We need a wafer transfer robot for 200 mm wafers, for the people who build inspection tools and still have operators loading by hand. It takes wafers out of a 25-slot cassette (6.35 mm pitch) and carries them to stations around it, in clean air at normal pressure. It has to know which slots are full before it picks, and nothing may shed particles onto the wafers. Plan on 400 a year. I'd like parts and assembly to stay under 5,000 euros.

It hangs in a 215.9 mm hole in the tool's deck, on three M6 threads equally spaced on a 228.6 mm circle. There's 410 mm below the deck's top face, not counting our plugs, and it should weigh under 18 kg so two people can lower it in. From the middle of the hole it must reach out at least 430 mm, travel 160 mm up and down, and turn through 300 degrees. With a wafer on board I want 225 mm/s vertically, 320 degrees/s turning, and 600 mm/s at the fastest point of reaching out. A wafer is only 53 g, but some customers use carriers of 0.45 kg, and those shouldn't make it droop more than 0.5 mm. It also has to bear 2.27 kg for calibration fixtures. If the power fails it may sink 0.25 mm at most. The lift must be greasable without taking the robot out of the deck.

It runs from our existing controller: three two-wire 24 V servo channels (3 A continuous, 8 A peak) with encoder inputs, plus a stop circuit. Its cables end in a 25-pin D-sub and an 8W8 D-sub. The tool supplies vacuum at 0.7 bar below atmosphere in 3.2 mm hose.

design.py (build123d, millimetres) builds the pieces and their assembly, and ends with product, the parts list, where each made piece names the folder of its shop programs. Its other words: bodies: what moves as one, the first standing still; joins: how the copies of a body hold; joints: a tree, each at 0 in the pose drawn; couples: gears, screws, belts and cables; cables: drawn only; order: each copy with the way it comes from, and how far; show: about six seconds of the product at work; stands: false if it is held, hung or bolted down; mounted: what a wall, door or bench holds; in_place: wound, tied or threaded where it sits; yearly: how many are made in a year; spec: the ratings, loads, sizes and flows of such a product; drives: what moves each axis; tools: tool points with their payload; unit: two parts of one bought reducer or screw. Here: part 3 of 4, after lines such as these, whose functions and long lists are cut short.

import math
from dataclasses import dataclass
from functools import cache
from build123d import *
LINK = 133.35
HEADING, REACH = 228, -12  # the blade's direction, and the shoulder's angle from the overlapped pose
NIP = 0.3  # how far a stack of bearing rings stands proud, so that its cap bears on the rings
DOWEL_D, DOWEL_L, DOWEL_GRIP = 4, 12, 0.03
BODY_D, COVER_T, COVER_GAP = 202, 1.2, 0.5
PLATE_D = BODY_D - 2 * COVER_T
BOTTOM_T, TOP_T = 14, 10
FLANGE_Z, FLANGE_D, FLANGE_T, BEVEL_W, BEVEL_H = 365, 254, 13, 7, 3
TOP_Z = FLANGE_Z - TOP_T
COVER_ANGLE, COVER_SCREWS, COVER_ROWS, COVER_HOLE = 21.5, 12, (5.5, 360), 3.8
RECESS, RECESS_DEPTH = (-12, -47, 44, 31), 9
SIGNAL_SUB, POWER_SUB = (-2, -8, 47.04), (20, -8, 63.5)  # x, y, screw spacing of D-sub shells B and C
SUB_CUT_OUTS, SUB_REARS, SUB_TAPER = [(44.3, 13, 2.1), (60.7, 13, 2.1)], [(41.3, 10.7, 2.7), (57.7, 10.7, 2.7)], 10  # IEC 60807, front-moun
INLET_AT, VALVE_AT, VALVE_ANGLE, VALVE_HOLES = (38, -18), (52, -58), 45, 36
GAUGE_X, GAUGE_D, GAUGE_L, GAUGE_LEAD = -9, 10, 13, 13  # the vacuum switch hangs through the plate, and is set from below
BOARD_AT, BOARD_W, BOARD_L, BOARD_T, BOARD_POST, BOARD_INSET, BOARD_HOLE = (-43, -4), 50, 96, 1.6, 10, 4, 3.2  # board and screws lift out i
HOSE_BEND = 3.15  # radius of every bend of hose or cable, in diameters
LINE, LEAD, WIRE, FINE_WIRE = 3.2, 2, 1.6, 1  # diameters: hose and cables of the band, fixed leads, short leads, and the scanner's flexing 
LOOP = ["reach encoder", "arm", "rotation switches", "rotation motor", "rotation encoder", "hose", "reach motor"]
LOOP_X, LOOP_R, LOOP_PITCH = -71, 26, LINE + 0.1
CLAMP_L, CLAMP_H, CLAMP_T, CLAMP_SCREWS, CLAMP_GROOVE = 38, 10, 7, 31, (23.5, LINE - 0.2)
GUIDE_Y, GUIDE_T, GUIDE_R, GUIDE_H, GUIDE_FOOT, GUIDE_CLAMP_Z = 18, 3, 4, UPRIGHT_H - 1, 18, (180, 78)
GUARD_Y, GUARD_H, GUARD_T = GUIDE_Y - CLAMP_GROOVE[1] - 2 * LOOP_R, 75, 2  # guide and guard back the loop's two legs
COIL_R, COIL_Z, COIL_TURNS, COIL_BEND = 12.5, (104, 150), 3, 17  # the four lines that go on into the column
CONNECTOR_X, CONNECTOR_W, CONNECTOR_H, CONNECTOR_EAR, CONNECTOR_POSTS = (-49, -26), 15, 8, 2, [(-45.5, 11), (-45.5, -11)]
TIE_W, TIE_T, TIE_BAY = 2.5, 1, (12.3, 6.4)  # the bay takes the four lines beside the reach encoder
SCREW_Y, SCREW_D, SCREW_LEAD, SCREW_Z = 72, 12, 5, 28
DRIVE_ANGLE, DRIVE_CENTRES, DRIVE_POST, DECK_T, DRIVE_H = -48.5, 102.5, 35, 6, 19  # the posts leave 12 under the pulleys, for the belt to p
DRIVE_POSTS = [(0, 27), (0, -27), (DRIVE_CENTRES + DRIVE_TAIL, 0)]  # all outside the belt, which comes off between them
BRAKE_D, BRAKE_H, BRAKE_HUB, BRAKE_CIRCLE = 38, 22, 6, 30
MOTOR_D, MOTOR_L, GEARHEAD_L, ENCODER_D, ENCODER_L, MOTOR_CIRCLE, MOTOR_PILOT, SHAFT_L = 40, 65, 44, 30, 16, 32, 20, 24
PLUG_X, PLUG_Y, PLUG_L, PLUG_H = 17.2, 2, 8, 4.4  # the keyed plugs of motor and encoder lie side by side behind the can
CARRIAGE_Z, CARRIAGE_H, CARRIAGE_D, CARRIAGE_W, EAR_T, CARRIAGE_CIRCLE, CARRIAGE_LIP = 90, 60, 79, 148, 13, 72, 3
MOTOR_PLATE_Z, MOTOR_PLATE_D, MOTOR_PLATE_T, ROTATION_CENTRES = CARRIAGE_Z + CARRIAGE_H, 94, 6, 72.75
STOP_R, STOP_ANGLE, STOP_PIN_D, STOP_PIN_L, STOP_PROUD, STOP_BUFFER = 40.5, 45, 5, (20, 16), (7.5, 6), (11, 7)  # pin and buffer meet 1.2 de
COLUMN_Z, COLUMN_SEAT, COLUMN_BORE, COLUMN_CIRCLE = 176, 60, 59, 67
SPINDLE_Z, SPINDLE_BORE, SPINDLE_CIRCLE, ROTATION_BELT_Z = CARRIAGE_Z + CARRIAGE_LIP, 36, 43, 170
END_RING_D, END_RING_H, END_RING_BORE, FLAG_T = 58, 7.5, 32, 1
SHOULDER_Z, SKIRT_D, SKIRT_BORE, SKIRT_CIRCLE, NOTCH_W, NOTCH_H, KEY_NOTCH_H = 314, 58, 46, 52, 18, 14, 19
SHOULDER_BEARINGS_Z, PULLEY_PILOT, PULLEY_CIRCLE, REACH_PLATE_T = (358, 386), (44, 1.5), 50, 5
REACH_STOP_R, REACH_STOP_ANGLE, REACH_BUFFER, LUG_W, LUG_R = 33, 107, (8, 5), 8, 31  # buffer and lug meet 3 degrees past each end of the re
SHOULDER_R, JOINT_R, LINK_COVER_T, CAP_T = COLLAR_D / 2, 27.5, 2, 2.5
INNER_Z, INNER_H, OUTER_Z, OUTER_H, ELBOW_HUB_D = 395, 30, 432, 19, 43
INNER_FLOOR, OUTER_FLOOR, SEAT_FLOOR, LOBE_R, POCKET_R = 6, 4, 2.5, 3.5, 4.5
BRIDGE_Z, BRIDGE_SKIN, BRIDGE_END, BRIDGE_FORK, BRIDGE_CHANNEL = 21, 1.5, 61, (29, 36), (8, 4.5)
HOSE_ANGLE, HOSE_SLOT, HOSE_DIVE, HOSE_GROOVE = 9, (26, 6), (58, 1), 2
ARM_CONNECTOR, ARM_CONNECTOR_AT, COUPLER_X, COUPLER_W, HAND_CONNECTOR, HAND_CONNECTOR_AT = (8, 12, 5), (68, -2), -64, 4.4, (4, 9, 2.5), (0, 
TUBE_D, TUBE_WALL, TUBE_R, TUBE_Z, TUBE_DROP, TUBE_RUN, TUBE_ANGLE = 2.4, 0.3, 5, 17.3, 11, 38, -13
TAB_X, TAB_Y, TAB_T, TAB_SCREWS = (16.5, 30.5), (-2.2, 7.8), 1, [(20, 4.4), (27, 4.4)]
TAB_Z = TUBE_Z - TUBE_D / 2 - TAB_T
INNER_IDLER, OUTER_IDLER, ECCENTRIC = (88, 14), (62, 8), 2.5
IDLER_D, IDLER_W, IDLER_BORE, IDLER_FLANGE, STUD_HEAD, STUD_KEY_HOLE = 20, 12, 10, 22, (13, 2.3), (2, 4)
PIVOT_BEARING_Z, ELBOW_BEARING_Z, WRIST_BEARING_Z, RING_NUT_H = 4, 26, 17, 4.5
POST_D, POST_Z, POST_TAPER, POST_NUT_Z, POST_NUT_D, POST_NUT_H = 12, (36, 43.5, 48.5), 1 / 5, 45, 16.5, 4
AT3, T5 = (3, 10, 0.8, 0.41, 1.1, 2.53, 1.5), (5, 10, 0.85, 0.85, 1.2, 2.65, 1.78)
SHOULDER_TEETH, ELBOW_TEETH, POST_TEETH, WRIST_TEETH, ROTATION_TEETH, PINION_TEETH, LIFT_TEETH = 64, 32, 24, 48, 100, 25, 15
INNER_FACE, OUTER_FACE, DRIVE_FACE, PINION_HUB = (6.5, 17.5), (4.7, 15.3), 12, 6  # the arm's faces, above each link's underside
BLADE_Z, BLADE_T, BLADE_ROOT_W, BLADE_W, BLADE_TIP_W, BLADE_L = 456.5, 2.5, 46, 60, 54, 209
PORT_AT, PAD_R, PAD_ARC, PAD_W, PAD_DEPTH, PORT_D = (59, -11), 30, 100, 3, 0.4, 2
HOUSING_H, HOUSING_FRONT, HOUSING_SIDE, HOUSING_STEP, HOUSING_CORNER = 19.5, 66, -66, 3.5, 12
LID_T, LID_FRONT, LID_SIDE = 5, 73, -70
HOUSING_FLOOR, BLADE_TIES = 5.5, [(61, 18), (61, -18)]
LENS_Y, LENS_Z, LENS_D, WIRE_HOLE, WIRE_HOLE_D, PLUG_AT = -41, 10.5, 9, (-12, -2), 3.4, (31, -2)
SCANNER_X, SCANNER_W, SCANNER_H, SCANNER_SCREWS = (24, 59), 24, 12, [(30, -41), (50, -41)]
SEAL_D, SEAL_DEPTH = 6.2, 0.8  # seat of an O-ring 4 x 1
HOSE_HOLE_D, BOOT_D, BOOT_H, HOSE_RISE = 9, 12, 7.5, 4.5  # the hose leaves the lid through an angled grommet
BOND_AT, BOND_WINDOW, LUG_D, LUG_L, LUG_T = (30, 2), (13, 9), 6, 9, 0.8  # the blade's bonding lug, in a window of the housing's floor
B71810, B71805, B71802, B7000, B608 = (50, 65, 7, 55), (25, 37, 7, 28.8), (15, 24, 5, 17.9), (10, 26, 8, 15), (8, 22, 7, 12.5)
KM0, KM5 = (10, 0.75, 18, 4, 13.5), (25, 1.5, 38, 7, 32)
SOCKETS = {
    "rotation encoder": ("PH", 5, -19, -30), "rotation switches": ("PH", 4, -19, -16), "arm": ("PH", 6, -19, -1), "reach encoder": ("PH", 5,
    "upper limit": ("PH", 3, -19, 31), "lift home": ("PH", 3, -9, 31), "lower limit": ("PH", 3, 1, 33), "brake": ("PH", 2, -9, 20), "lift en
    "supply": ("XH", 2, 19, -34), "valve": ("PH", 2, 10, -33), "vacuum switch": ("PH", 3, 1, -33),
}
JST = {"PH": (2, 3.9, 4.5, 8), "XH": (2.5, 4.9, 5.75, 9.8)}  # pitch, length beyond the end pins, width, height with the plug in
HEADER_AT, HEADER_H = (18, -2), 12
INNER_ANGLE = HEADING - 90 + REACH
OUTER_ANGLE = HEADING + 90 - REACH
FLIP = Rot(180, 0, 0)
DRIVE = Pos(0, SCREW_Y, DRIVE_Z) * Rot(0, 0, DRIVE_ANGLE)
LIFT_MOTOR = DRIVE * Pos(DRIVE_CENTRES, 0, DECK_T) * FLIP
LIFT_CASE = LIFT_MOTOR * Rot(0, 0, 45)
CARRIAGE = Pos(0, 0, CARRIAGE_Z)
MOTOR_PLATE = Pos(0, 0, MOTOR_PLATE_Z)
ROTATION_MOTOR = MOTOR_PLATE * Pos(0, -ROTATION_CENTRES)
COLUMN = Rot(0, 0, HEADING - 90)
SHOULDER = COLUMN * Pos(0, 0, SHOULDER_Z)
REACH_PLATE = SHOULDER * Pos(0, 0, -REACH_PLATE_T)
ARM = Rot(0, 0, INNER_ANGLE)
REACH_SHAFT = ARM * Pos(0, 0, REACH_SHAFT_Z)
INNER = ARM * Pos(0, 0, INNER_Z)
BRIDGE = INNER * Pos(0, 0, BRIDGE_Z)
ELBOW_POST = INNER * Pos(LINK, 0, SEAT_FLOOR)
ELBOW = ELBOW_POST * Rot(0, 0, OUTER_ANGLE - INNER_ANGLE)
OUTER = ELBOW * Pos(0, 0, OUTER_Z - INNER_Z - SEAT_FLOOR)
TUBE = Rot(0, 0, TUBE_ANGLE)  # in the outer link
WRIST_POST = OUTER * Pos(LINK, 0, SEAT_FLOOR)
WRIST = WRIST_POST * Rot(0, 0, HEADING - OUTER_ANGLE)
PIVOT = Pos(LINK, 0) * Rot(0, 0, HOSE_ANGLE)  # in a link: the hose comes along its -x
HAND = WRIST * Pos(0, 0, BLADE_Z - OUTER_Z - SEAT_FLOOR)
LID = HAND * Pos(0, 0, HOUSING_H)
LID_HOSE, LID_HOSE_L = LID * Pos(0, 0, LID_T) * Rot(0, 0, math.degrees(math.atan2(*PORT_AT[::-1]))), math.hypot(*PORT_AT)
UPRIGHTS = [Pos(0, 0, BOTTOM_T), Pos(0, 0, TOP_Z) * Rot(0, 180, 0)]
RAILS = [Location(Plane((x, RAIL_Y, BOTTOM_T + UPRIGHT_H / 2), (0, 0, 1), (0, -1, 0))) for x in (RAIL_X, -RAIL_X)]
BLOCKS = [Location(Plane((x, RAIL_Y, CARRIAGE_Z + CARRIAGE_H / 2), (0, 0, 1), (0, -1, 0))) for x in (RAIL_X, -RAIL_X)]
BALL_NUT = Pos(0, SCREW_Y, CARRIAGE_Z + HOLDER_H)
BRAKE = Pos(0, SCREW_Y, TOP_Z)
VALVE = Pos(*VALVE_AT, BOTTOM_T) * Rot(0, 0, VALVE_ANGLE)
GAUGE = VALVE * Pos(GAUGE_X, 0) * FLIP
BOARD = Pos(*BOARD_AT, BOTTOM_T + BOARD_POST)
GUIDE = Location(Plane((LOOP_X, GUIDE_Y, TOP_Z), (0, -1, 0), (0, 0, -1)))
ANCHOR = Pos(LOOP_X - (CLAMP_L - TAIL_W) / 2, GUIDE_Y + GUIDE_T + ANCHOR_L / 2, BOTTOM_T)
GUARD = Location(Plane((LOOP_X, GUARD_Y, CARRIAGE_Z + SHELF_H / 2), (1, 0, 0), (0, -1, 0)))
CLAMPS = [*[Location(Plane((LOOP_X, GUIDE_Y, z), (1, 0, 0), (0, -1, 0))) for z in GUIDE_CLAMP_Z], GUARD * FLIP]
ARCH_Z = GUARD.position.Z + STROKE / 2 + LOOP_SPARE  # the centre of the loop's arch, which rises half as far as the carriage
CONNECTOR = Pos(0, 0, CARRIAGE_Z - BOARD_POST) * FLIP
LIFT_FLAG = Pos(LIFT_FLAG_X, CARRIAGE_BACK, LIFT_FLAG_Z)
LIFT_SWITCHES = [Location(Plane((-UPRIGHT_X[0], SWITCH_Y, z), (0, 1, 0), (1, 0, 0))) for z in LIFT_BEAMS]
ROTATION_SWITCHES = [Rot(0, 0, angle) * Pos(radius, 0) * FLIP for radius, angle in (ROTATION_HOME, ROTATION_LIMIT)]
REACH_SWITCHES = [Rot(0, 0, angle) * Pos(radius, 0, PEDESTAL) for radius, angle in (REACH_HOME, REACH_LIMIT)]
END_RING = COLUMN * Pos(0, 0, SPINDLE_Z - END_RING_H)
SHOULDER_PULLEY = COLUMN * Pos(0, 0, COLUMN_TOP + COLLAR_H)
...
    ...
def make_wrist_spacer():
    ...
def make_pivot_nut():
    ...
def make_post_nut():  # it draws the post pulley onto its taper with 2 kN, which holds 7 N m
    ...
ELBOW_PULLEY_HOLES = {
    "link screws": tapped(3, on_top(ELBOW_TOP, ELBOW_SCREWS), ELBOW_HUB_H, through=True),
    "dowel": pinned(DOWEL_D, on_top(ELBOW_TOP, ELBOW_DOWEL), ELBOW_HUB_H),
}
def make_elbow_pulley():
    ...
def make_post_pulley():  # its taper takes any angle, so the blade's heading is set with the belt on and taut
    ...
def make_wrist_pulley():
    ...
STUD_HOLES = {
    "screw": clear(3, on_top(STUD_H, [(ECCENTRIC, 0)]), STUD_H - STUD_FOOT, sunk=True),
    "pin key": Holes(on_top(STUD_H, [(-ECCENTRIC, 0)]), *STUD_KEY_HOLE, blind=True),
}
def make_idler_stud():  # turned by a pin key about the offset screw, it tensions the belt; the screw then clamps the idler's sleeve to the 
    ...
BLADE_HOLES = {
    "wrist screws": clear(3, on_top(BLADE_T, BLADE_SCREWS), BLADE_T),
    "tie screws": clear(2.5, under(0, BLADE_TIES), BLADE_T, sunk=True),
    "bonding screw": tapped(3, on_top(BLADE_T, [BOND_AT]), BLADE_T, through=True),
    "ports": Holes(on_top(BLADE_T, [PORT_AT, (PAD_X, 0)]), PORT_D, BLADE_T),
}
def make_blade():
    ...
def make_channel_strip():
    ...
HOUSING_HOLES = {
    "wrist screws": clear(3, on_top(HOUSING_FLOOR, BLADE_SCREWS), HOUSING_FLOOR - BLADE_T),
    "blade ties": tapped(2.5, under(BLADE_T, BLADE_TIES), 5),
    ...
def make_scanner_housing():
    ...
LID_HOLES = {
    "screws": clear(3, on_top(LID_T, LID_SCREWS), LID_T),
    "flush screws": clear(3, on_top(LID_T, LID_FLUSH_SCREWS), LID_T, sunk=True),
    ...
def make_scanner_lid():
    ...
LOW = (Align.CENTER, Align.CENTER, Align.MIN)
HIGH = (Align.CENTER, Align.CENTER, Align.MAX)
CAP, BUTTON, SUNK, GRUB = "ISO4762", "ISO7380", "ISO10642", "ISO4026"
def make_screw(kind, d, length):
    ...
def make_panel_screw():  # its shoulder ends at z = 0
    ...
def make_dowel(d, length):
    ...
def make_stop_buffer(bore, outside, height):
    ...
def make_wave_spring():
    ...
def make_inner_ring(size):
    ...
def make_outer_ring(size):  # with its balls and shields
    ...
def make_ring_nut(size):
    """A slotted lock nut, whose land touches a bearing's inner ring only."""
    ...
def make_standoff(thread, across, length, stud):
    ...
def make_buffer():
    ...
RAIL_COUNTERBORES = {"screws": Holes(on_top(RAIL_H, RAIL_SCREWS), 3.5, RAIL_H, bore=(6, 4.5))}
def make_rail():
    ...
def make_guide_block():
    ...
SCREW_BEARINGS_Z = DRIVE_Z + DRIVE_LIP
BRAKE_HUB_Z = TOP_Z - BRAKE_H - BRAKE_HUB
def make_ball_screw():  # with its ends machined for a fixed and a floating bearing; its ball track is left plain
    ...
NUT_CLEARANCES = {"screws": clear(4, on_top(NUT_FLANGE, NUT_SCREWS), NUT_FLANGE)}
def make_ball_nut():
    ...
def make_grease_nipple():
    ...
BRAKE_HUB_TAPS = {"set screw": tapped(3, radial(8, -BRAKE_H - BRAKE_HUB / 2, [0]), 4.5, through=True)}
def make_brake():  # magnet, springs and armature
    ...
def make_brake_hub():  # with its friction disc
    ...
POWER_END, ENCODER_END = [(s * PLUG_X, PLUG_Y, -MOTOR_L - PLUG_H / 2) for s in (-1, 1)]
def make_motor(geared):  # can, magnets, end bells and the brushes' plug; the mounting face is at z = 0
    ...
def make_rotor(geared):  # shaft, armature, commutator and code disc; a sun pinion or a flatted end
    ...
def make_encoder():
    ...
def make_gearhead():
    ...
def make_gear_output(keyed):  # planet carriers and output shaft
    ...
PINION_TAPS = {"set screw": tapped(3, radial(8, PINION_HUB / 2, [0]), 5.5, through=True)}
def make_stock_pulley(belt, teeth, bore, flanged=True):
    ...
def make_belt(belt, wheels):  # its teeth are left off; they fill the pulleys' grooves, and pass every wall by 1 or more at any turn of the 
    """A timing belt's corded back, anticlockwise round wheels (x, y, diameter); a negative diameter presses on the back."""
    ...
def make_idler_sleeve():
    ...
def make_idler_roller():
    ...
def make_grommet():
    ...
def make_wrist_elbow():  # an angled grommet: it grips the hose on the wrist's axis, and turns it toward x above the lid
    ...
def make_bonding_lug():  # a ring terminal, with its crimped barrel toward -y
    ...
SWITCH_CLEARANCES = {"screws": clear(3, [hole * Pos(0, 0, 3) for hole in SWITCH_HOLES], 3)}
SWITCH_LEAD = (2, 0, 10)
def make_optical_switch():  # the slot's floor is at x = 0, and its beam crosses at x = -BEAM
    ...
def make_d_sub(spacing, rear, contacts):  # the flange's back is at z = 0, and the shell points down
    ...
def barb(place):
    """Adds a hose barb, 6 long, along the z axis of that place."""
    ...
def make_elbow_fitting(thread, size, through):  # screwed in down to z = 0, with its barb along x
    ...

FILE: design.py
VALVE_CLEARANCES = {"screws": clear(3, on_top(10, VALVE_SCREWS), 10)}
VALVE_TAPS = {"gauge port": tapped(5, under(0, [(GAUGE_X, 0)]), 5)}
VALVE_IN, VALVE_OUT = (6, 15, 5), (-9, 15, 5)


def make_valve():  # solenoid on its manifold
    with BuildPart() as part:
        Box(VALVE_HOLES + 8, 18, 10, align=LOW)
        with Locations((5, 0, 10)):
            Box(14, 12, 26, align=LOW)
        for x, y, z in (VALVE_IN, VALVE_OUT):
            barb(Pos(x, y - 6, z) * Rot(-90, 0, 0))
        drill({**VALVE_CLEARANCES, **VALVE_TAPS})
    return part.part


def make_vacuum_switch():  # its hexagon is tightened on the loose valve; the body then swivels to bring its lead to the slot
    with BuildPart() as part:
        add(revolved([(0, -4), (2.5, -4), (2.5, 3), (GAUGE_D / 2, 3), (GAUGE_D / 2, GAUGE_L - 1), (GAUGE_D / 2 - 1, GAUGE_L), (0, GAUGE_L)]))
        with BuildSketch():
            RegularPolygon(4, 6, major_radius=False)
        extrude(amount=3)
    return part.part


SCANNER_TAPS = {"screws": tapped(2.5, under(0, SCANNER_SCREWS), 5.5)}


def make_scanner():  # emitter, detector and their board in one case
    with BuildPart() as part:
        with Locations((SCANNER_X[0], LENS_Y)):
            Box(SCANNER_X[1] - SCANNER_X[0], SCANNER_W, SCANNER_H, align=(Align.MIN, Align.CENTER, Align.MIN))
        with Locations(Pos(SCANNER_X[1], LENS_Y, LENS_Z - HOUSING_FLOOR) * Rot(0, 90, 0)):
            Cylinder(LENS_D / 2 - 0.5, 3.5, align=LOW)
        drill(SCANNER_TAPS)
    return part.part


def make_scanner_plug():
    with BuildPart() as part:
        Box(14, 7, 3.5, align=LOW)
        chamfer(part.edges().group_by(Axis.Z)[-1], 0.5)
        Cylinder(WIRE_HOLE_D / 2 - 0.05, LID_T, align=HIGH)
    return part.part


@cache
def make_socket(length, width, height):  # a board header with its keyed plug in it
    with BuildPart() as part:
        Box(width, length, height - 2, align=LOW)
        Box(width - 1.2, length - 1.2, height, align=LOW)
    return part.part


CONNECTOR_CLEARANCES = {"screws": clear(3, on_top(CONNECTOR_EAR, CONNECTOR_POSTS), CONNECTOR_EAR)}


def make_column_connector():  # socket and plug; the plug passes down through the spindle's bore with the coil
    (x0, x1), middle = CONNECTOR_X, sum(CONNECTOR_X) / 2
    with BuildPart() as part:
        with BuildSketch():
            SlotCenterPoint((CONNECTOR_POSTS[0][0], 0), CONNECTOR_POSTS[0], 7)
        extrude(amount=CONNECTOR_EAR)
        with Locations((middle, 0, CONNECTOR_H / 2)):
            Box(middle - x0, CONNECTOR_W, CONNECTOR_H, align=(Align.MAX, Align.CENTER, Align.CENTER))
            Box(x1 - middle, CONNECTOR_W - 1, CONNECTOR_H - 1, align=(Align.MIN, Align.CENTER, Align.CENTER))
        drill(CONNECTOR_CLEARANCES)
    return part.part


def make_wire_connector(width, length, height):  # a mated pair, along y
    with BuildPart() as part:
        Box(width, length / 2, height, align=(Align.CENTER, Align.MAX, Align.MIN))
        Box(width - 0.6, length, height - 0.3, align=LOW)
    return part.part


def make_hose_coupler():  # along x
    with BuildPart() as part:
        Box(2, COUPLER_W, COUPLER_W)
        for way in (90, -90):
            barb(Rot(0, way, 0) * Pos(0, 0, 1))
        Cylinder(0.6, 3, rotation=(0, 90, 0), mode=Mode.SUBTRACT)
    return part.part


def make_cable_tie():
    r, (bay, offset) = ENCODER_D / 2, TIE_BAY
    with BuildPart() as part:
        with BuildSketch():
            add(link_outline(r + TIE_T, bay + TIE_T, offset))
            with Locations((-r, 0)):
                Rectangle(4, 4.5, align=(Align.MAX, Align.CENTER))
            add(link_outline(r, bay, offset), mode=Mode.SUBTRACT)
        extrude(amount=TIE_W, dir=(0, 0, 1))
    return part.part


def make_o_ring():
    return Torus(2.5, 0.5)


# ---------------------------------------------------------------- fasteners


def lifted(z):
    return Pos(0, 0, z)


TOP_PLATE, FLANGE = lifted(TOP_Z), lifted(FLANGE_Z)
SPINDLE = COLUMN * lifted(SPINDLE_Z)
BRAKE_HUB_PLACE = BRAKE * Rot(0, 0, DRIVE_ANGLE)
RETAINER = DRIVE * lifted(DRIVE_H + NIP)
CAPS = [link * PIVOT * lifted(-CAP_T) for link in (INNER, OUTER)]
SPINDLES = [link * PIVOT * lifted(SEAT_FLOOR) for link in (INNER, OUTER)]
IDLER_SPOTS = [(x - ECCENTRIC, y) for x, y in (INNER_IDLER, OUTER_IDLER)]  # as set, each belt is stretched by 0.6, to about 140 N
IDLERS = [INNER * Pos(*IDLER_SPOTS[0], INNER_FLOOR), OUTER * Pos(*IDLER_SPOTS[1], OUTER_FLOOR)]
SWITCHES = [LIFT_SWITCHES[0], *[CARRIAGE * switch for switch in ROTATION_SWITCHES], *[INNER * switch for switch in REACH_SWITCHES]]
GEARED = [ROTATION_MOTOR * Rot(0, 0, -90) * lifted(-GEARHEAD_L), REACH_PLATE * Rot(0, 0, 90) * lifted(-GEARHEAD_L)]
TIE_Z = SHOULDER_Z - REACH_PLATE_T - GEARHEAD_L - MOTOR_L - ENCODER_L
COUPLER = INNER * PIVOT * Pos(COUPLER_X, 0, BRIDGE_Z + COUPLER_W / 2)
TAB, BOND = OUTER * TUBE * lifted(TAB_Z), HAND * Pos(*BOND_AT, BLADE_T)
REACH_GEARHEAD = REACH_PLATE * Rot(0, 0, 45)
SUBS = [Pos(x, y, RECESS_DEPTH) for x, y, _ in (SIGNAL_SUB, POWER_SUB)]
ON_BOARD = BOARD * lifted(BOARD_T)


def at_each(frame, places):
    return [frame * place for place in places]


def set_screws(frame, holes, shaft_r, length):
    """Set screws run down their holes until they bear on the shaft."""
    return [frame * place * lifted(shaft_r + length - math.hypot(place.position.X, place.position.Y)) for place in holes.places]


# name: standard, size, length, where the heads bear. Set screws, ring nuts and all screws on turning parts go in with thread locker.
SCREWS = {
    "Cover screw": (BUTTON, 3, 6, [p for span, rows in ((COVER_SPAN, COVER_ROWS), (PANEL_SPAN, COVER_ROWS[:1])) for z in rows for p in radial(BODY_D / 2, z, shell_angles(span))]),
    "Levelling screw": (BUTTON, 6, 16, FLANGE_HOLES["levelling screws"].seats(FLANGE)),
    "Flange screw": (CAP, 5, 16, TOP_HOLES["flange screws"].seats(TOP_PLATE)),
    "Upper flange screw": (CAP, 5, 16, FLANGE_HOLES["upper screws"].seats(FLANGE)),
    "Lower upright screw": (CAP, 5, 16, BOTTOM_HOLES["upright screws"].seats()),
    "Upper upright screw": (CAP, 5, 16, TOP_HOLES["upright screws"].seats(TOP_PLATE)),
    "Rail screw": (CAP, 3, 12, RAIL_COUNTERBORES["screws"].seats(*RAILS)),

    "Guide screw": (CAP, 4, 10, GUIDE_HOLES["foot screws"].seats(GUIDE) + [place * lifted(GUIDE_T) for place in ANCHOR_HOLES["cable guide"].seats(ANCHOR)]),
    "Anchor screw": (CAP, 3, 20, ANCHOR_HOLES["screws"].seats(ANCHOR)),
    "Guide clamp screw": (CAP, 3, 10, CLAMP_HOLES["screws"].seats(*CLAMPS[:2])),
    "Board screw": (BUTTON, 3, 6, at_each(ON_BOARD, on_top(0, BOARD_SCREWS))),
    "Valve screw": (CAP, 3, 16, VALVE_CLEARANCES["screws"].seats(VALVE)),
    "Lift switch screw": (CAP, 3, 8, SWITCH_CLEARANCES["screws"].seats(*LIFT_SWITCHES)),
    "Drive plate screw": (CAP, 4, 50, DRIVE_HOLES["post screws"].seats(DRIVE)),
    "Retainer screw": (CAP, 3, 8, RETAINER_HOLES["screws"].seats(RETAINER)),
    "Lift motor screw": (CAP, 3, 12, at_each(LIFT_MOTOR, on_top(DECK_T, LIFT_MOTOR_SCREWS))),
    "Brake screw": (SUNK, 3, 16, TOP_HOLES["brake screws"].seats(TOP_PLATE)),
    "Screw pulley set screw": (GRUB, 3, 4, set_screws(LIFT_PULLEYS[0], PINION_TAPS["set screw"], 3.5, 4)),
    "Motor pulley set screw": (GRUB, 3, 5, set_screws(LIFT_PULLEYS[1], PINION_TAPS["set screw"], 2.5, 5)),
    "Brake set screw": (GRUB, 3, 4, set_screws(BRAKE_HUB_PLACE, BRAKE_HUB_TAPS["set screw"], 3.5, 4)),
    "Block screw": (CAP, 3, 16, CARRIAGE_HOLES["block screws"].seats(CARRIAGE)),
    "Holder screw": (CAP, 4, 12, HOLDER_HOLES["carriage screws"].seats(CARRIAGE)),
    "Ball nut screw": (CAP, 4, 16, NUT_CLEARANCES["screws"].seats(BALL_NUT)),
    "Lift flag screw": (BUTTON, 3, 6, at_each(LIFT_FLAG, facing((0, 1, 0), [(x, FLAG_T, z) for x, z in LIFT_FLAG_SCREWS]))),
    "Carriage clamp screw": (BUTTON, 3, 16, at_each(GUARD, on_top(GUARD_T, CLAMP_POINTS))),
    "Connector screw": (BUTTON, 3, 6, CONNECTOR_CLEARANCES["screws"].seats(CONNECTOR)),
    "Rotation switch screw": (CAP, 3, 8, SWITCH_CLEARANCES["screws"].seats(*SWITCHES[1:3])),
    "Motor plate screw": (BUTTON, 3, 12, MOTOR_PLATE_HOLES["screws"].seats(MOTOR_PLATE)),
    "Rotation gearhead screw": (CAP, 3, 12, at_each(ROTATION_MOTOR, on_top(MOTOR_PLATE_T, MOTOR_SCREWS))),
    "Pinion set screw": (GRUB, 3, 4, set_screws(PINION, PINION_TAPS["set screw"], 3.5, 4)),
    "Spindle screw": (SUNK, 3, 20, SPINDLE_HOLES["column screws"].seats(SPINDLE)),
    "End ring screw": (CAP, 3, 16, END_RING_HOLES["screws"].seats(END_RING * lifted(-FLAG_T))),
    "Collar screw": (CAP, 3, 12, SHOULDER_HOLES["column screws"].seats(SHOULDER)),
    "Reach plate screw": (CAP, 3, 10, REACH_PLATE_HOLES["housing screws"].seats(REACH_PLATE)),
    "Reach gearhead screw": (SUNK, 3, 12, REACH_PLATE_HOLES["gearhead screws"].seats(REACH_PLATE)),
    "Shoulder pulley screw": (SUNK, 3, 25, SHOULDER_PULLEY_HOLES["screws"].seats(SHOULDER_PULLEY)),
    "Reach flag screw": (BUTTON, 3, 6, SHOULDER_PULLEY_HOLES["flag screws"].seats(SHOULDER_PULLEY * lifted(FLAG_T))),
    "Hub screw": (CAP, 3, 10, at_each(REACH_SHAFT, HUB_SCREWS)),  # class 12.9, tightened to 1.8 N m
    "Inner link screw": (CAP, 3, 12, BRIDGE_HOLES["shaft screws"].seats(BRIDGE)),
    "Bridge screw": (CAP, 3, 12, BRIDGE_HOLES["link screws"].seats(BRIDGE)),
    "Reach switch screw": (CAP, 3, 8, SWITCH_CLEARANCES["screws"].seats(*SWITCHES[3:])),
    "Elbow spindle screw": (SUNK, 3, 6, INNER_HOLES["spindle screws"].seats(INNER)),
    "Elbow cap screw": (SUNK, 2.5, 6, CAP_HOLES["screws"].seats(CAPS[0])),
    "Inner stud screw": (SUNK, 3, 20, STUD_HOLES["screw"].seats(IDLERS[0])),
    "Inner cover screw": (SUNK, 2.5, 6, INNER_COVER_HOLES["screws"].seats(INNER * lifted(INNER_H))),
    "Outer link screw": (SUNK, 3, 10, OUTER_HOLES["elbow screws"].seats(OUTER)),
    "Wrist spindle screw": (SUNK, 3, 6, OUTER_HOLES["spindle screws"].seats(OUTER)),
    "Wrist cap screw": (SUNK, 2.5, 6, CAP_HOLES["screws"].seats(CAPS[1])),
    "Outer stud screw": (SUNK, 3, 18, STUD_HOLES["screw"].seats(IDLERS[1])),
    "Tab screw": (BUTTON, 3, 6, at_each(TAB, on_top(TAB_T, TAB_SCREWS))),
    "Outer cover screw": (SUNK, 2.5, 6, OUTER_COVER_HOLES["screws"].seats(OUTER * lifted(OUTER_H))),
    "Blade screw": (CAP, 3, 12, HOUSING_HOLES["wrist screws"].seats(HAND)),
    "Blade tie screw": (SUNK, 2.5, 6, BLADE_HOLES["tie screws"].seats(HAND)),
    "Bonding screw": (BUTTON, 3, 4, [BOND * lifted(LUG_T)]),
    "Scanner screw": (SUNK, 2.5, 6, HOUSING_HOLES["scanner screws"].seats(HAND)),
    "Lid screw": (BUTTON, 3, 10, LID_HOLES["screws"].seats(LID)),
    "Flush lid screw": (SUNK, 3, 10, LID_HOLES["flush screws"].seats(LID)),
}
HALF_IN = lifted(-DOWEL_L / 2)
# name: diameter, length, where they stand
DOWELS = {
    "Lower dowel": (DOWEL_D, DOWEL_L, [p * HALF_IN for p in BOTTOM_HOLES["upright dowels"].places]),
    "Upper dowel": (DOWEL_D, DOWEL_L, [p * HALF_IN for p in TOP_HOLES["upright dowels"].seats(TOP_PLATE)]),
    "Block dowel": (DOWEL_D, DOWEL_L, [p * HALF_IN for p in CARRIAGE_HOLES["block dowels"].seats(CARRIAGE)]),
    "Holder dowel": (DOWEL_D, DOWEL_L, [p * HALF_IN for p in CARRIAGE_HOLES["holder dowels"].seats(CARRIAGE)]),
    "Fixed stop pin": (STOP_PIN_D, STOP_PIN_L[0], MOTOR_PLATE_HOLES["stop pin"].seats(MOTOR_PLATE * lifted(STOP_PROUD[0] - STOP_PIN_L[0]))),
    "Moving stop pin": (STOP_PIN_D, STOP_PIN_L[1], [p * lifted(STOP_PROUD[1] - STOP_PIN_L[1]) for p in SPINDLE_HOLES["stop pin"].seats(SPINDLE)]),
    "Reach stop pin": (DOWEL_D, DOWEL_L, SHOULDER_HOLES["stop pins"].seats(SHOULDER * lifted(REACH_BUFFER[1] - DOWEL_L))),
    "Pulley dowel": (DOWEL_D, DOWEL_L, [p * HALF_IN for p in SHOULDER_HOLES["pulley dowel"].seats(SHOULDER)]),
    "Shoulder dowel": (DOWEL_D, DOWEL_L, REACH_SHAFT_HOLES["dowel"].seats(REACH_SHAFT * lifted(-7))),
    "Elbow dowel": (DOWEL_D, DOWEL_L, ELBOW_PULLEY_HOLES["dowel"].seats(ELBOW * lifted(OUTER_FLOOR - 0.5 - DOWEL_L))),
}
# name: size, where they stand
BEARINGS = {
    "Thrust bearing": (B7000, [Pos(0, SCREW_Y, SCREW_BEARINGS_Z + k * B7000[2]) for k in (0, 1)]),
    "Floating bearing": (B608, [Pos(0, SCREW_Y, TOP_Z + 0.5)]),
    "Column bearing": (B71810, [lifted(z) for z in (SPINDLE_Z, SPINDLE_Z + JOURNAL_L - B71810[2])]),
    "Shoulder bearing": (B71805, [lifted(z) for z in SHOULDER_BEARINGS_Z]),
    "Elbow bearing": (B71802, [ELBOW_POST * lifted(z) for z in (PIVOT_BEARING_Z, ELBOW_BEARING_Z)]),
    "Wrist bearing": (B71802, [WRIST_POST * lifted(z) for z in (PIVOT_BEARING_Z, WRIST_BEARING_Z)]),
}


def screws(name):
    kind, d, length, places = SCREWS[name]
    return [place * make_screw(kind, d, length) for place in places]


def dowels(name):
    d, length, places = DOWELS[name]
    return [place * make_dowel(d, length) for place in places]


def inner_rings(name):
    return [place * make_inner_ring(BEARINGS[name][0]) for place in BEARINGS[name][1]]


def outer_rings(name):
    return [place * make_outer_ring(BEARINGS[name][0]) for place in BEARINGS[name][1]]


def sockets(series, pins):
    pitch, ends, width, height = JST[series]
    return [ON_BOARD * Pos(x, y) * make_socket(pitch * (pins - 1) + ends, width, height) for *kind, x, y in SOCKETS.values() if kind == [series, pins]]


if __name__ == "__main__":
    lift_d, idler, panel_screw = pulley_d(T5, LIFT_TEETH), -IDLER_D, make_panel_screw()
    upright, rail, block, clamp, switch = make_upright(), make_rail(), make_guide_block(), make_cable_clamp(), make_optical_switch()
    cap, stud, sleeve, roller, buffer, seal = make_joint_cap(), make_idler_stud(), make_idler_sleeve(), make_idler_roller(), make_buffer(), make_o_ring()
    limit, pivot_nut, post = make_optical_switch(), make_pivot_nut(), make_drive_post()
    lift_belt = make_belt(T5, [(0, 0, lift_d), (DRIVE_CENTRES, 0, lift_d)])
    rotation_belt = make_belt(AT3, [(0, 0, pulley_d(AT3, ROTATION_TEETH)), (0, -ROTATION_CENTRES, pulley_d(AT3, PINION_TEETH))])
    inner_belt = make_belt(AT3, [(0, 0, pulley_d(AT3, SHOULDER_TEETH)), (LINK, 0, pulley_d(AT3, ELBOW_TEETH)), (*IDLER_SPOTS[0], idler)])
    outer_belt = make_belt(AT3, [(0, 0, pulley_d(AT3, POST_TEETH)), (LINK, 0, pulley_d(AT3, WRIST_TEETH)), (*IDLER_SPOTS[1], idler)])
    assembly = Compound(children=[
        Pos() * make_bottom_plate(),  # Bottom plate-1
        *[place * upright for place in UPRIGHTS],  # Upright
        TOP_PLATE * make_top_plate(),  # Top plate-1
        FLANGE * make_flange(),  # Flange-1
        Pos() * make_cover(),  # Cover-1
        Pos() * make_service_panel(),  # Service panel-1
        *[place * panel_screw for place in radial(PLATE_D / 2, COVER_ROWS[1], shell_angles(PANEL_SPAN))],  # Panel screw
        *[place * rail for place in RAILS],  # Rail
        GUIDE * make_cable_guide(),  # Cable guide-1
        ANCHOR * make_guide_anchor(),  # Guide anchor-1
        *[place * clamp for place in CLAMPS],  # Cable clamp
        GUARD * make_cable_guard(),  # Cable guard-1
        SUBS[0] * make_d_sub(SIGNAL_SUB[2], SUB_REARS[0], 25),  # Signal connector-1
        SUBS[1] * make_d_sub(POWER_SUB[2], SUB_REARS[1], 8),  # Power connector-1
        *[place * lifted(1) * make_standoff(3, 4.8, 5, 6) for place in BOTTOM_HOLES["jack screws"].places],  # Jack screw
        *[place * make_standoff(3, 5, BOARD_POST, 6) for place in BOTTOM_HOLES["board posts"].places],  # Board post
        BOARD * make_interface_board(),  # Interface board-1
        *sockets("PH", 6),  # Arm socket
        *sockets("PH", 5),  # Encoder socket
        *sockets("PH", 4),  # Switch socket
        *sockets("PH", 3),  # Sensor socket
        *sockets("PH", 2),  # Power socket
        *sockets("XH", 2),  # Supply socket
        ON_BOARD * Pos(HEADER_AT) * make_socket(40.6, 8.9, HEADER_H),  # Signal header-1
        INLET * make_elbow_fitting(5, 8, True),  # Vacuum inlet-1
        VALVE * make_valve(),  # Vacuum valve-1
        GAUGE * make_vacuum_switch(),  # Vacuum switch-1
        *[place * switch for place in SWITCHES],  # Optical switch
        *[place * limit for place in LIFT_SWITCHES[1:]],  # Lift limit switch
        *[place * post for place in on_top(BOTTOM_T, within(DRIVE, DRIVE_POSTS))],  # Drive post
        DRIVE * make_lift_drive_plate(),  # Lift drive plate-1
        RETAINER * make_bearing_retainer(),  # Bearing retainer-1
        *[place * buffer for place in DRIVE_HOLES["buffers"].seats(DRIVE) + TOP_HOLES["buffers"].seats(TOP_PLATE)],  # Buffer
        LIFT_CASE * make_motor(False),  # Lift motor-1
        LIFT_CASE * make_encoder(),  # Lift encoder-1
        LIFT_MOTOR * make_rotor(False),  # Lift rotor-1
        LIFT_PULLEYS[1] * make_stock_pulley(T5, LIFT_TEETH, 6),  # Motor pulley-1
        LIFT_PULLEYS[0] * make_stock_pulley(T5, LIFT_TEETH, 8, flanged=False),  # Screw pulley-1
        LIFT_PULLEYS[0] * lifted(PINION_HUB + 1 + DRIVE_FACE / 2) * lift_belt,  # Lift belt-1
        Pos(0, SCREW_Y) * Rot(0, 0, DRIVE_ANGLE) * make_ball_screw(),  # Ball screw-1
        DRIVE * lifted(DRIVE_LIP) * FLIP * make_ring_nut(KM0),  # Screw nut-1
        *inner_rings("Thrust bearing"),  # Thrust bearing inner ring
        *outer_rings("Thrust bearing"),  # Thrust bearing outer ring
        *inner_rings("Floating bearing"),  # Floating bearing inner ring
        *outer_rings("Floating bearing"),  # Floating bearing outer ring
        BRAKE * make_brake(),  # Brake-1
        BRAKE_HUB_PLACE * make_brake_hub(),  # Brake hub-1
        *[place * block for place in BLOCKS],  # Guide block
        CARRIAGE * make_carriage(),  # Carriage-1
        CARRIAGE * make_nut_holder(),  # Nut holder-1
        BALL_NUT * make_ball_nut(),  # Ball nut-1
        CARRIAGE * HOLDER_HOLES["grease nipple"].places[0] * make_grease_nipple(),  # Grease nipple-1
        LIFT_FLAG * make_lift_flag(),  # Lift flag-1
        *[place * make_standoff(3, 5, BOARD_POST, 6) for place in CARRIAGE_HOLES["connector posts"].seats(CARRIAGE)],  # Connector post
        CONNECTOR * make_column_connector(),  # Column connector-1
        *inner_rings("Column bearing"),  # Column bearing inner ring
        *outer_rings("Column bearing"),  # Column bearing outer ring
        lifted(SPINDLE_Z + B71810[2]) * make_outer_spacer(),  # Outer spacer-1
        lifted(SPINDLE_Z + B71810[2]) * make_inner_spacer(),  # Inner spacer-1
        lifted(SPINDLE_Z + JOURNAL_L) * make_wave_spring(),  # Wave spring-1
        MOTOR_PLATE * make_rotation_motor_plate(),  # Rotation motor plate-1
        MOTOR_PLATE * MOTOR_PLATE_HOLES["stop pin"].places[0] * make_stop_buffer(STOP_PIN_D, *STOP_BUFFER),  # Rotation buffer-1
        ROTATION_MOTOR * make_gearhead(),  # Rotation gearhead-1
        ROTATION_MOTOR * make_gear_output(False),  # Rotation gear output-1
        GEARED[0] * make_motor(True),  # Rotation motor-1
        GEARED[0] * make_encoder(),  # Rotation encoder-1
        GEARED[0] * make_rotor(True),  # Rotation rotor-1
        PINION * make_stock_pulley(AT3, PINION_TEETH, 8),  # Rotation pinion-1
        lifted(ROTATION_BELT_Z) * rotation_belt,  # Rotation belt-1
        SPINDLE * make_rotation_spindle(),  # Rotation spindle-1
        END_RING * make_end_ring(),  # End ring-1
        END_RING * lifted(-FLAG_T) * make_rotation_flag(),  # Rotation flag-1
        COLUMN * lifted(COLUMN_Z) * make_column(),  # Column-1
        SHOULDER * make_shoulder_housing(),  # Shoulder housing-1
        *[place * make_stop_buffer(DOWEL_D, *REACH_BUFFER) for place in SHOULDER_HOLES["stop pins"].seats(SHOULDER)],  # Reach buffer
        REACH_PLATE * make_reach_motor_plate(),  # Reach motor plate-1
        REACH_GEARHEAD * make_gearhead(),  # Reach gearhead-1
        ARM * lifted(SHOULDER_Z - REACH_PLATE_T) * Rot(0, 0, 180) * make_gear_output(True),  # Reach gear output-1
        GEARED[1] * make_motor(True),  # Reach motor-1
        GEARED[1] * make_encoder(),  # Reach encoder-1
        GEARED[1] * make_rotor(True),  # Reach rotor-1
        COLUMN * lifted(TIE_Z) * make_cable_tie(),  # Cable tie-1
        *inner_rings("Shoulder bearing"),  # Shoulder bearing inner ring
        *outer_rings("Shoulder bearing"),  # Shoulder bearing outer ring
        lifted(SHOULDER_BEARINGS_Z[0] + B71805[2]) * make_shoulder_spacer(),  # Shoulder spacer-1
        REACH_SHAFT * make_reach_shaft(),  # Reach shaft-1
        lifted(SHOULDER_BEARINGS_Z[0]) * FLIP * make_ring_nut(KM5),  # Shaft nut-1
        SHOULDER_PULLEY * make_shoulder_pulley(),  # Shoulder pulley-1
        SHOULDER_PULLEY * lifted(SHOULDER_PULLEY_H) * make_reach_flag(),  # Reach flag-1
        INNER * make_inner_link(),  # Inner link-1
        BRIDGE * make_link_bridge(),  # Link bridge-1
        INNER * lifted(INNER_H) * make_inner_cover(),  # Inner link cover-1
        INNER * lifted(sum(INNER_FACE) / 2) * inner_belt,  # Inner belt-1
        BRIDGE * Pos(ARM_CONNECTOR_AT) * Rot(0, 0, -90) * make_wire_connector(*ARM_CONNECTOR),  # Arm connector-1
        COUPLER * make_hose_coupler(),  # Hose coupler-1
        *[place * stud for place in IDLERS],  # Idler stud
        *[place * sleeve for place in IDLERS],  # Idler sleeve
        *[place * roller for place in IDLERS],  # Idler roller
        *[place * cap for place in CAPS],  # Joint cap
        SPINDLES[0] * make_elbow_spindle(),  # Elbow spindle-1
        ELBOW_POST * lifted(PIVOT_BEARING_Z + B71802[2]) * make_elbow_spacer(),  # Elbow spacer-1
        *inner_rings("Elbow bearing"),  # Elbow bearing inner ring
        *outer_rings("Elbow bearing"),  # Elbow bearing outer ring
        ELBOW * make_elbow_pulley(),  # Elbow pulley-1
        *[BEARINGS[pivot][1][1] * lifted(B71802[2]) * pivot_nut for pivot in ("Elbow bearing", "Wrist bearing")],  # Pivot nut
        ELBOW_POST * make_post_pulley(),  # Post pulley-1
        ELBOW_POST * lifted(POST_NUT_Z) * make_post_nut(),  # Post nut-1
        OUTER * make_outer_link(),  # Outer link-1
        OUTER * lifted(OUTER_H) * make_outer_cover(),  # Outer link cover-1
        OUTER * lifted(sum(OUTER_FACE) / 2) * outer_belt,  # Outer belt-1
        OUTER * TUBE * lifted(TUBE_Z) * make_elbow_tube(),  # Elbow tube-1
        TAB * make_tube_tab(),  # Tube tab-1
        SPINDLES[1] * make_wrist_spindle(),  # Wrist spindle-1
        WRIST_POST * lifted(PIVOT_BEARING_Z + B71802[2]) * make_wrist_spacer(),  # Wrist spacer-1
        *inner_rings("Wrist bearing"),  # Wrist bearing inner ring
        *outer_rings("Wrist bearing"),  # Wrist bearing outer ring
        WRIST * make_wrist_pulley(),  # Wrist pulley-1
        HAND * make_blade(),  # Blade-1
        HAND * make_channel_strip(),  # Channel strip-1
        BOND * make_bonding_lug(),  # Bonding lug-1
        HAND * make_scanner_housing(),  # Scanner housing-1
        *[HAND * Pos(*PORT_AT, z) * seal for z in (BLADE_T + SEAL_DEPTH / 2, HOUSING_H - SEAL_DEPTH / 2)],  # O-ring
        HAND * lifted(HOUSING_FLOOR) * make_scanner(),  # Scanner-1
        HAND * Pos(*HAND_CONNECTOR_AT, HOUSING_FLOOR) * make_wire_connector(*HAND_CONNECTOR),  # Hand connector-1
        LID * make_scanner_lid(),  # Scanner lid-1

        LID_HOSE * make_wrist_elbow(),  # Wrist elbow-1
        LID_HOSE * Pos(LID_HOSE_L, 0) * Rot(0, 0, 180) * make_elbow_fitting(3, 6.5, False),  # Blade elbow-1
        LID * Pos(*PLUG_AT, LID_T) * make_scanner_plug(),  # Scanner plug-1
        LID * Pos(*WIRE_HOLE, LID_T) * make_grommet(),  # Grommet-1
        *dowels("Lower dowel"),  # Lower dowel
        *dowels("Upper dowel"),  # Upper dowel
        *dowels("Block dowel"),  # Block dowel
        *dowels("Holder dowel"),  # Holder dowel
        *dowels("Fixed stop pin"),  # Fixed stop pin
        *dowels("Moving stop pin"),  # Moving stop pin
        *dowels("Reach stop pin"),  # Reach stop pin
        *dowels("Pulley dowel"),  # Pulley dowel
        *dowels("Shoulder dowel"),  # Shoulder dowel
        *dowels("Elbow dowel"),  # Elbow dowel
        *screws("Cover screw"),  # Cover screw
        *screws("Levelling screw"),  # Levelling screw
        *screws("Flange screw"),  # Flange screw
        *screws("Upper flange screw"),  # Upper flange screw
        *screws("Lower upright screw"),  # Lower upright screw
        *screws("Upper upright screw"),  # Upper upright screw
        *screws("Rail screw"),  # Rail screw
        *screws("Guide screw"),  # Guide screw
        *screws("Anchor screw"),  # Anchor screw
        *screws("Guide clamp screw"),  # Guide clamp screw
        *screws("Board screw"),  # Board screw
        *screws("Valve screw"),  # Valve screw
        *screws("Lift switch screw"),  # Lift switch screw
        *screws("Drive plate screw"),  # Drive plate screw
        *screws("Retainer screw"),  # Retainer screw
        *screws("Lift motor screw"),  # Lift motor screw
        *screws("Brake screw"),  # Brake screw
        *screws("Screw pulley set screw"),  # Screw pulley set screw
        *screws("Motor pulley set screw"),  # Motor pulley set screw
        *screws("Brake set screw"),  # Brake set screw
        *screws("Block screw"),  # Block screw
        *screws("Holder screw"),  # Holder screw
        *screws("Ball nut screw"),  # Ball nut screw
        *screws("Lift flag screw"),  # Lift flag screw
        *screws("Carriage clamp screw"),  # Carriage clamp screw
        *screws("Connector screw"),  # Connector screw
        *screws("Rotation switch screw"),  # Rotation switch screw
        *screws("Motor plate screw"),  # Motor plate screw
        *screws("Rotation gearhead screw"),  # Rotation gearhead screw
        *screws("Pinion set screw"),  # Pinion set screw
        *screws("Spindle screw"),  # Spindle screw
        *screws("End ring screw"),  # End ring screw
        *screws("Collar screw"),  # Collar screw
        *screws("Reach plate screw"),  # Reach plate screw
        *screws("Reach gearhead screw"),  # Reach gearhead screw
        *screws("Shoulder pulley screw"),  # Shoulder pulley screw
        *screws("Reach flag screw"),  # Reach flag screw
        *screws("Hub screw"),  # Hub screw
        *screws("Inner link screw"),  # Inner link screw
        *screws("Bridge screw"),  # Bridge screw
        *screws("Reach switch screw"),  # Reach switch screw
        *screws("Elbow spindle screw"),  # Elbow spindle screw
        *screws("Elbow cap screw"),  # Elbow cap screw
        *screws("Inner stud screw"),  # Inner stud screw
        *screws("Inner cover screw"),  # Inner cover screw
        *screws("Outer link screw"),  # Outer link screw
        *screws("Wrist spindle screw"),  # Wrist spindle screw
        *screws("Wrist cap screw"),  # Wrist cap screw
        *screws("Outer stud screw"),  # Outer stud screw
        *screws("Tab screw"),  # Tab screw
        *screws("Outer cover screw"),  # Outer cover screw
        *screws("Blade screw"),  # Blade screw
        *screws("Blade tie screw"),  # Blade tie screw
        *screws("Bonding screw"),  # Bonding screw
        *screws("Scanner screw"),  # Scanner screw
        *screws("Lid screw"),  # Lid screw
        *screws("Flush lid screw"),  # Flush lid screw
    ])

# ---------------------------------------------------------------- cables and hoses


def bends(corners, radius):
    """Points and directions along straight runs through the corners."""
    corners = [Vector(corner) for corner in corners]
    runs = [(b - a).normalized() for a, b in zip(corners, corners[1:])]
    points = [(corners[0], runs[0])]
    for corner, before, after in zip(corners[1:], runs, runs[1:]):
        cut = radius * math.tan(math.radians(before.get_angle(after)) / 2)
        points += [(corner - before * cut, before), (corner + after * cut, after)]
    points.append((corners[-1], runs[-1]))
    return [p for p, q in zip(points, [*points[1:], None]) if not q or (p[0] - q[0]).length > 0.3]


def spot(frame, point):
    return tuple((frame * Pos(*point)).position)


def toward(frame, direction):
    return tuple(Vector(spot(frame, direction)) - frame.position)


def placed(body, frame, points):
    return [[body, [round(v, 2) for v in spot(frame, p)], [round(v, 3) for v in toward(frame, t)]] for p, t in points]


def way(body, frame, corners, d):
    """A run with bends of just over three diameters."""
    return placed(body, frame, bends(corners, HOSE_BEND * d))


def wound(body, frame, radius, corners, bend=0):
    """A run that lies on a cylinder, through corners (angle, z)."""
    flat = bends([(math.radians(angle) * radius, z) for angle, z in corners], bend)
    points = flat[:1]
    for (a, before), (b, after) in zip(flat, flat[1:]):
        steps = math.ceil((b.X - a.X) / radius) if (before - after).length < 1e-6 else 0
        points += [(a + (b - a) * k / steps, after) for k in range(1, steps)] + [(b, after)]
    angle = lambda p: math.degrees(p.X / radius)
    return placed(body, frame, [((*polar(radius, angle(p)), p.Y), (*polar(t.X, angle(p) + 90), t.Y)) for p, t in points])


def socket_top(name):
    series, _, x, y = SOCKETS[name]
    return spot(ON_BOARD, (x, y, JST[series][-1]))


def above(point, z):
    return point[0], point[1], z


def from_socket(name, z):
    return [socket_top(name), above(socket_top(name), z)]


def from_power(contact, z):
    pin = spot(SUBS[1], (0, (contact - 3.5) * 6.86, 10))
    return [pin, above(pin, z)]


def lift_loop(name, start, rise_z, drop_z, onward):
    """A line of the band: from the base up the guide, over the arch, and down the guard through the carriage's clamp."""
    x = LOOP_X + ((len(LOOP) - 1) / 2 - LOOP.index(name)) * LOOP_PITCH
    fixed, moving = (x, GUIDE_Y - CLAMP_GROOVE[1] / 2), (x, GUARD_Y + CLAMP_GROOVE[1] / 2)
    return (way("body", Pos(), [*start, above(fixed, rise_z), above(fixed, ARCH_Z)], LINE)
            + placed("body", Pos(), [((x, fixed[1] - LOOP_R, ARCH_Z + LOOP_R), (0, -1, 0))])
            + way("carriage", Pos(), [above(moving, CARRIAGE_Z + GUARD_H), above(moving, drop_z), *onward], LINE))


COIL = ["reach encoder", "arm", "hose", "reach motor"]
CONNECTOR_Z, COIL_STEP, TIED_R, BESIDE_MOTOR = CARRIAGE_Z - BOARD_POST - CONNECTOR_H / 2, math.degrees(LOOP_PITCH / COIL_R), (ENCODER_D + LOOP_PITCH) / 2, MOTOR_D / 2 + 2.8


def ahead(name):
    """A line's place in the coil, in pitches from its middle."""
    return (len(COIL) - 1) / 2 - COIL.index(name)


def to_connector(name, start, rise_z):
    x, y = LOOP_X + ((len(LOOP) - 1) / 2 - LOOP.index(name)) * LOOP_PITCH, -ahead(name) * LOOP_PITCH
    return lift_loop(name, start, rise_z, CONNECTOR_Z, [(x, y, CONNECTOR_Z), (CONNECTOR_X[0], y, CONNECTOR_Z)])


def up_the_column(name):
    """From the column's connector through the coil in the spindle's bore, to the tie on the reach encoder."""
    lead_angle, drop = ahead(name) * COIL_STEP, ahead(name) * (LOOP_PITCH - 0.4)
    start, end, (low, high) = 180 + lead_angle - (HEADING - 90), 360 * COIL_TURNS + lead_angle, [z - drop for z in COIL_Z]
    x, y = polar(COIL_R, 180 + lead_angle)
    tied = polar(TIED_R, math.degrees(ahead(name) * LOOP_PITCH / TIED_R))
    return (way("carriage", Pos(), [(CONNECTOR_X[1], y, CONNECTOR_Z), (x, y, CONNECTOR_Z), (x, y, CONNECTOR_Z + 10.1)], LINE)
            + wound("column", COLUMN, COIL_R, [(start, 0), (start, low), (end, high), (end, TIE_Z)], COIL_BEND)[2:-1]
            + placed("column", COLUMN, [((*tied, TIE_Z), (0, 0, 1))]))


def to_reach_plug(name, end):
    tied, z = math.degrees(ahead(name) * LOOP_PITCH / TIED_R), spot(GEARED[1], end)[2]
    return (up_the_column(name) + wound("column", COLUMN, PLUG_X, [(tied, TIE_Z), (tied, z), (math.copysign(90, tied), z)], 13)[2:-1]
            + placed("column", GEARED[1], [(end, (0, 1, 0))]))


def to_inner_link(name, z, window, onward):
    """Up the column beside the reach motor, in a slack coil round the reach shaft, through its window and bore, and over the bridge."""
    y, radius, over = ahead(name) * LOOP_PITCH, 18, INNER_Z + INNER_H - BRIDGE_CHANNEL[1] + LINE / 2
    start, end, rise = math.degrees(math.atan2(y, BESIDE_MOTOR) + math.acos(radius / BESIDE_MOTOR)), 585 + REACH, 10.2
    last, (elbow_y, bore) = z + rise, window
    return (up_the_column(name) + way("column", COLUMN, [(TIED_R, y, TIE_Z + 2), (TIED_R, y, TIE_Z + 5.5), (BESIDE_MOTOR, y, TIE_Z + 15), (BESIDE_MOTOR, y, z), (*polar(radius, start), z)], LINE)[1:-1]
            + wound("column", COLUMN, radius, [(start, z), (end, last)])[1:-1]
            + way("inner link", ARM, [(*polar(radius, 225), last), (-6, -19.5, last + 0.4), (10.2, -19.5, last + 1), (10.2, elbow_y, last + 2), (*bore, last + 3),
                                      (*bore, SHOULDER_BEARINGS_Z[0]), (bore[0] - 2.2, y, INNER_Z), (bore[0] - 2.2, y, over), (BRIDGE_FORK[0], y, over), *[spot(lifted(INNER_Z), p) for p in onward]], LINE))


def dive(y, z):
    """In a pivot's frame: down the slot in the island, and under the spindle's flange."""
    return [(-52, y, z), (-34, y, HOSE_DIVE[1] + 2.6), (-20, y, SEAT_FLOOR - 0.6)]


def to_the_wrist(y, *start):
    """From the elbow tube along the outer link, above the belt and clear of its idler, as far as the wrist's dive."""
    return [*[spot(TUBE, p) for p in start], *[spot(PIVOT, p) for p in ((-68, y, TUBE_Z), *dive(y, TUBE_Z))]]


def lead(d, finish, through):
    return {"d": d, "finish": finish, "through": through}


def fixed_lead(d, finish, *corners):
    return lead(d, finish, way("body", Pos(), corners, d))


HOSE_Y, WIRE_Y, WIRE_R, TUNNEL_Z = -0.6, 1.9, 2.8, SEAT_FLOOR - 0.6
SIGNAL_REAR, HEADER_TOP = spot(SUBS[0], (0, 0, 10)), spot(ON_BOARD, (*HEADER_AT, HEADER_H))
SWITCH_LEADS = [spot(place, SWITCH_LEAD) for place in SWITCHES]
BOND_END = (BOND_AT[0], BOND_AT[1] - LUG_L, BLADE_T + 1.2)
ARM_IN, ARM_OUT = [(ARM_CONNECTOR_AT[0] + s * ARM_CONNECTOR[1] / 2, ARM_CONNECTOR_AT[1], BRIDGE_Z + 2) for s in (-1, 1)]
HAND_IN, HAND_OUT = [(HAND_CONNECTOR_AT[0], HAND_CONNECTOR_AT[1] + s * HAND_CONNECTOR[1] / 2, HOUSING_FLOOR + 1.3) for s in (1, -1)]
COUPLER_IN, LID_TOP = [spot(PIVOT, (COUPLER_X - run, 0, BRIDGE_Z + COUPLER_W / 2)) for run in (12, 7)], HOUSING_H + LID_T


def into_plug(motor, end, run):
    return [spot(motor, (end[0], end[1] - run, end[2])), spot(motor, end)]


def lift_motor_lead(finish, end, *start):
    corner, at = into_plug(LIFT_CASE, end, 20)
    return fixed_lead(LINE, finish, *start, above(corner, start[-1][2] + 8), corner, at)


def lift_switch_lead(k, name, aside):
    x, y, z = spot(LIFT_SWITCHES[k], SWITCH_LEAD)
    beside = (x + 6.5, y + aside)
    return fixed_lead(LEAD, "grey plastic", (x, y, z), (x + 6.5, y, z), (*beside, z - 14), (*beside, 84 + aside), *from_socket(name, 62 + aside)[::-1])


def reach_switch_lead(k, y):
    top, (x, _, z) = spot(REACH_SWITCHES[k], SWITCH_LEAD), ARM_IN
    return lead(WIRE, "grey plastic", way("inner link", INNER, [top, above(top, INNER_H - 1.9), (x - 9, y, INNER_H - 1.9), (x - 3, y, z + 2), (x, y, z + 2)], WIRE))


def round_the_hose(body, link, start, end, top):
    """The scanner's lead is wound round the hose in a pivot's bore, so that it bends instead of twisting."""
    return wound(body, link * PIVOT, WIRE_R, [(start, 0), (start, SEAT_FLOOR + 8), (end, SEAT_FLOOR + top), (end, 100)], 6)[1:-1]


# Rotation and reach only wind and unwind their coils; the soft silicone hose takes the twist of elbow and wrist, and is renewed with the belts.
# It stretches 20 out of the post to be pushed onto the elbow tube. The last length is threaded through hand and lid, and plugged on outside.
CABLES = [
    # vacuum: inlet, valve, column connector, coupler in the inner link, elbow tube, blade
    fixed_lead(LINE, "red plastic", spot(INLET, (10, 0, 4.5)), spot(INLET, (17.5, 0, 4.5)), spot(VALVE, VALVE_IN)),
    lead(LINE, "red plastic", to_connector("hose", [spot(VALVE, VALVE_OUT), spot(VALVE, (-9, 24, 5)), (8, -38, 48), (-30, -22, 57), (-72, -4, 57)], 59)),
    lead(LINE, "red plastic", to_inner_link("hose", SHOULDER_Z + 13.4, (-5.6, (1.3, 5)), [(40, -5.8, 25), *COUPLER_IN])),
    lead(LINE, "red plastic", way("inner link", INNER * PIVOT, [(COUPLER_X + 7, 0, BRIDGE_Z + COUPLER_W / 2), *dive(HOSE_Y, BRIDGE_Z + COUPLER_W / 2), (0.3, 0, TUNNEL_Z), (0.3, 0, 20)], LINE)
         + placed("outer link", OUTER, [((0, 0, TUBE_Z - TUBE_DROP), (0, 0, 1))])),
    lead(LINE, "#d0605a plastic", way("outer link", OUTER, [*to_the_wrist(-HOSE_Y, (TUBE_RUN, 0, TUBE_Z), (TUBE_RUN + 8, 0, TUBE_Z)), *[spot(PIVOT, (0.3, 0, z)) for z in (TUNNEL_Z, 15)]], LINE)
         + way("hand", LID_HOSE, [(0, 0, -16), (0, 0, HOSE_RISE), (13, 0, HOSE_RISE), (24, 0, 7), (37, 0, 7), (LID_HOSE_L - 11.5, 0, 3.75), (LID_HOSE_L - 9.25, 0, 3.75)], LINE)),
    # motor power and the 24 V supply
    lift_motor_lead("black rubber", POWER_END, *from_power(6.5, 66), (62, 21, 66)),
    lead(LINE, "black rubber", lift_loop("rotation motor", [*from_power(0.5, 42), (-30, -14, 52), (-68, -8, 53)], 55, 74, [(-50, -52, 45), *into_plug(GEARED[0], POWER_END, 27)])),
    lead(LINE, "black rubber", to_connector("reach motor", [*from_power(4.5, 61), (-78, -6, 61)], 62)),
    lead(LINE, "black rubber", to_reach_plug("reach motor", POWER_END)),
    fixed_lead(LEAD, "orange plastic", *from_power(2.5, 38), (-5, -30, 43), *from_socket("supply", 43)[::-1]),
    # signals
    fixed_lead(1, "grey plastic", SIGNAL_REAR, above(SIGNAL_REAR, 42), above(HEADER_TOP, 42), HEADER_TOP),
    lift_motor_lead("grey plastic", ENCODER_END, *from_socket("lift encoder", 52), (26, -14, 52), (62, -36, 62)),
    lead(LINE, "grey plastic", lift_loop("rotation encoder", [*from_socket("rotation encoder", 44), (-74, -8, 46)], 50, 67, [(-48, -62, 44), *into_plug(GEARED[0], ENCODER_END, 24)])),
    lead(LINE, "grey plastic", to_connector("reach encoder", from_socket("reach encoder", 38), 46)),
    lead(LINE, "grey plastic", to_reach_plug("reach encoder", ENCODER_END)),
    lift_switch_lead(0, "lift home", 2.5),
    lift_switch_lead(1, "lower limit", -1),
    lift_switch_lead(2, "upper limit", 5),
    lead(LINE, "grey plastic", lift_loop("rotation switches", [*from_socket("rotation switches", 44), (-68, 0, 46)], 48, 68, [above(SWITCH_LEADS[1], 68), SWITCH_LEADS[1]])),
    lead(WIRE, "grey plastic", way("carriage", Pos(), [spot(SWITCHES[1], (2, -2.2, 10)), spot(SWITCHES[1], (2, -2.2, 16)), above(SWITCH_LEADS[2], 74), SWITCH_LEADS[2]], WIRE)),
    fixed_lead(LEAD, "blue plastic", *from_socket("brake", 68), (31, 38, 68), (33, 78, 68), (33, 78, BRAKE_HUB_Z + 16), (BRAKE_D / 2 - 1, 78, BRAKE_HUB_Z + 16)),
    fixed_lead(LEAD, "blue plastic", *from_socket("valve", 60), (10, -33, 60), spot(VALVE, (5, 0, 50)), spot(VALVE, (5, 0, 36))),
    fixed_lead(LEAD, "grey plastic", *from_socket("vacuum switch", 48), (-30, -41, 54), (14, -42, 54), *[spot(GAUGE, p) for p in ((0, GAUGE_LEAD, -40), (0, GAUGE_LEAD, 8), (0, GAUGE_D / 2, 8))]),
    # the arm's cable ends at its connector in the inner link, which feeds the two reach switches and the hand's lead
    lead(LINE, "grey plastic", to_connector("arm", from_socket("arm", 44), 54)),
    lead(LINE, "grey plastic", to_inner_link("arm", SHOULDER_Z + 10, (-4.1, (-2.4, 4.7)), [(40, -1.6, 26), (ARM_IN[0] - 6, *ARM_IN[1:]), ARM_IN])),
    reach_switch_lead(0, ARM_IN[1] - 2.8),
    reach_switch_lead(1, ARM_IN[1] + 2.8),
    lead(FINE_WIRE, "grey plastic", way("inner link", INNER, [ARM_OUT, (ARM_OUT[0] + 2, *ARM_OUT[1:]), *[spot(PIVOT, p) for p in (*dive(WIRE_Y, ARM_OUT[2]), (0, WIRE_R, TUNNEL_Z), (0, WIRE_R, 8))]], FINE_WIRE)[:-1]
         + round_the_hose("inner link", INNER, 90, 990 + OUTER_ANGLE - INNER_ANGLE - HOSE_ANGLE + TUBE_ANGLE, 42)
         + way("outer link", OUTER, [*to_the_wrist(-WIRE_Y, (0, -WIRE_R, 12), (0, -WIRE_R, TUBE_Z), (10, -WIRE_Y, TUBE_Z), (TUBE_RUN - 6, -WIRE_Y, TUBE_Z), (TUBE_RUN + 8, -WIRE_R, TUBE_Z)),  # laced to the tube
                                     *[spot(PIVOT, (0, -WIRE_R, z)) for z in (TUNNEL_Z, 8)]], FINE_WIRE)[1:-1]
         + round_the_hose("outer link", OUTER, 270, 990 + HEADING - OUTER_ANGLE - HOSE_ANGLE, 21)
         + way("hand", HAND, [(0, -WIRE_R, 0), (0, -WIRE_R, HAND_IN[2]), HAND_IN], FINE_WIRE)[1:]),
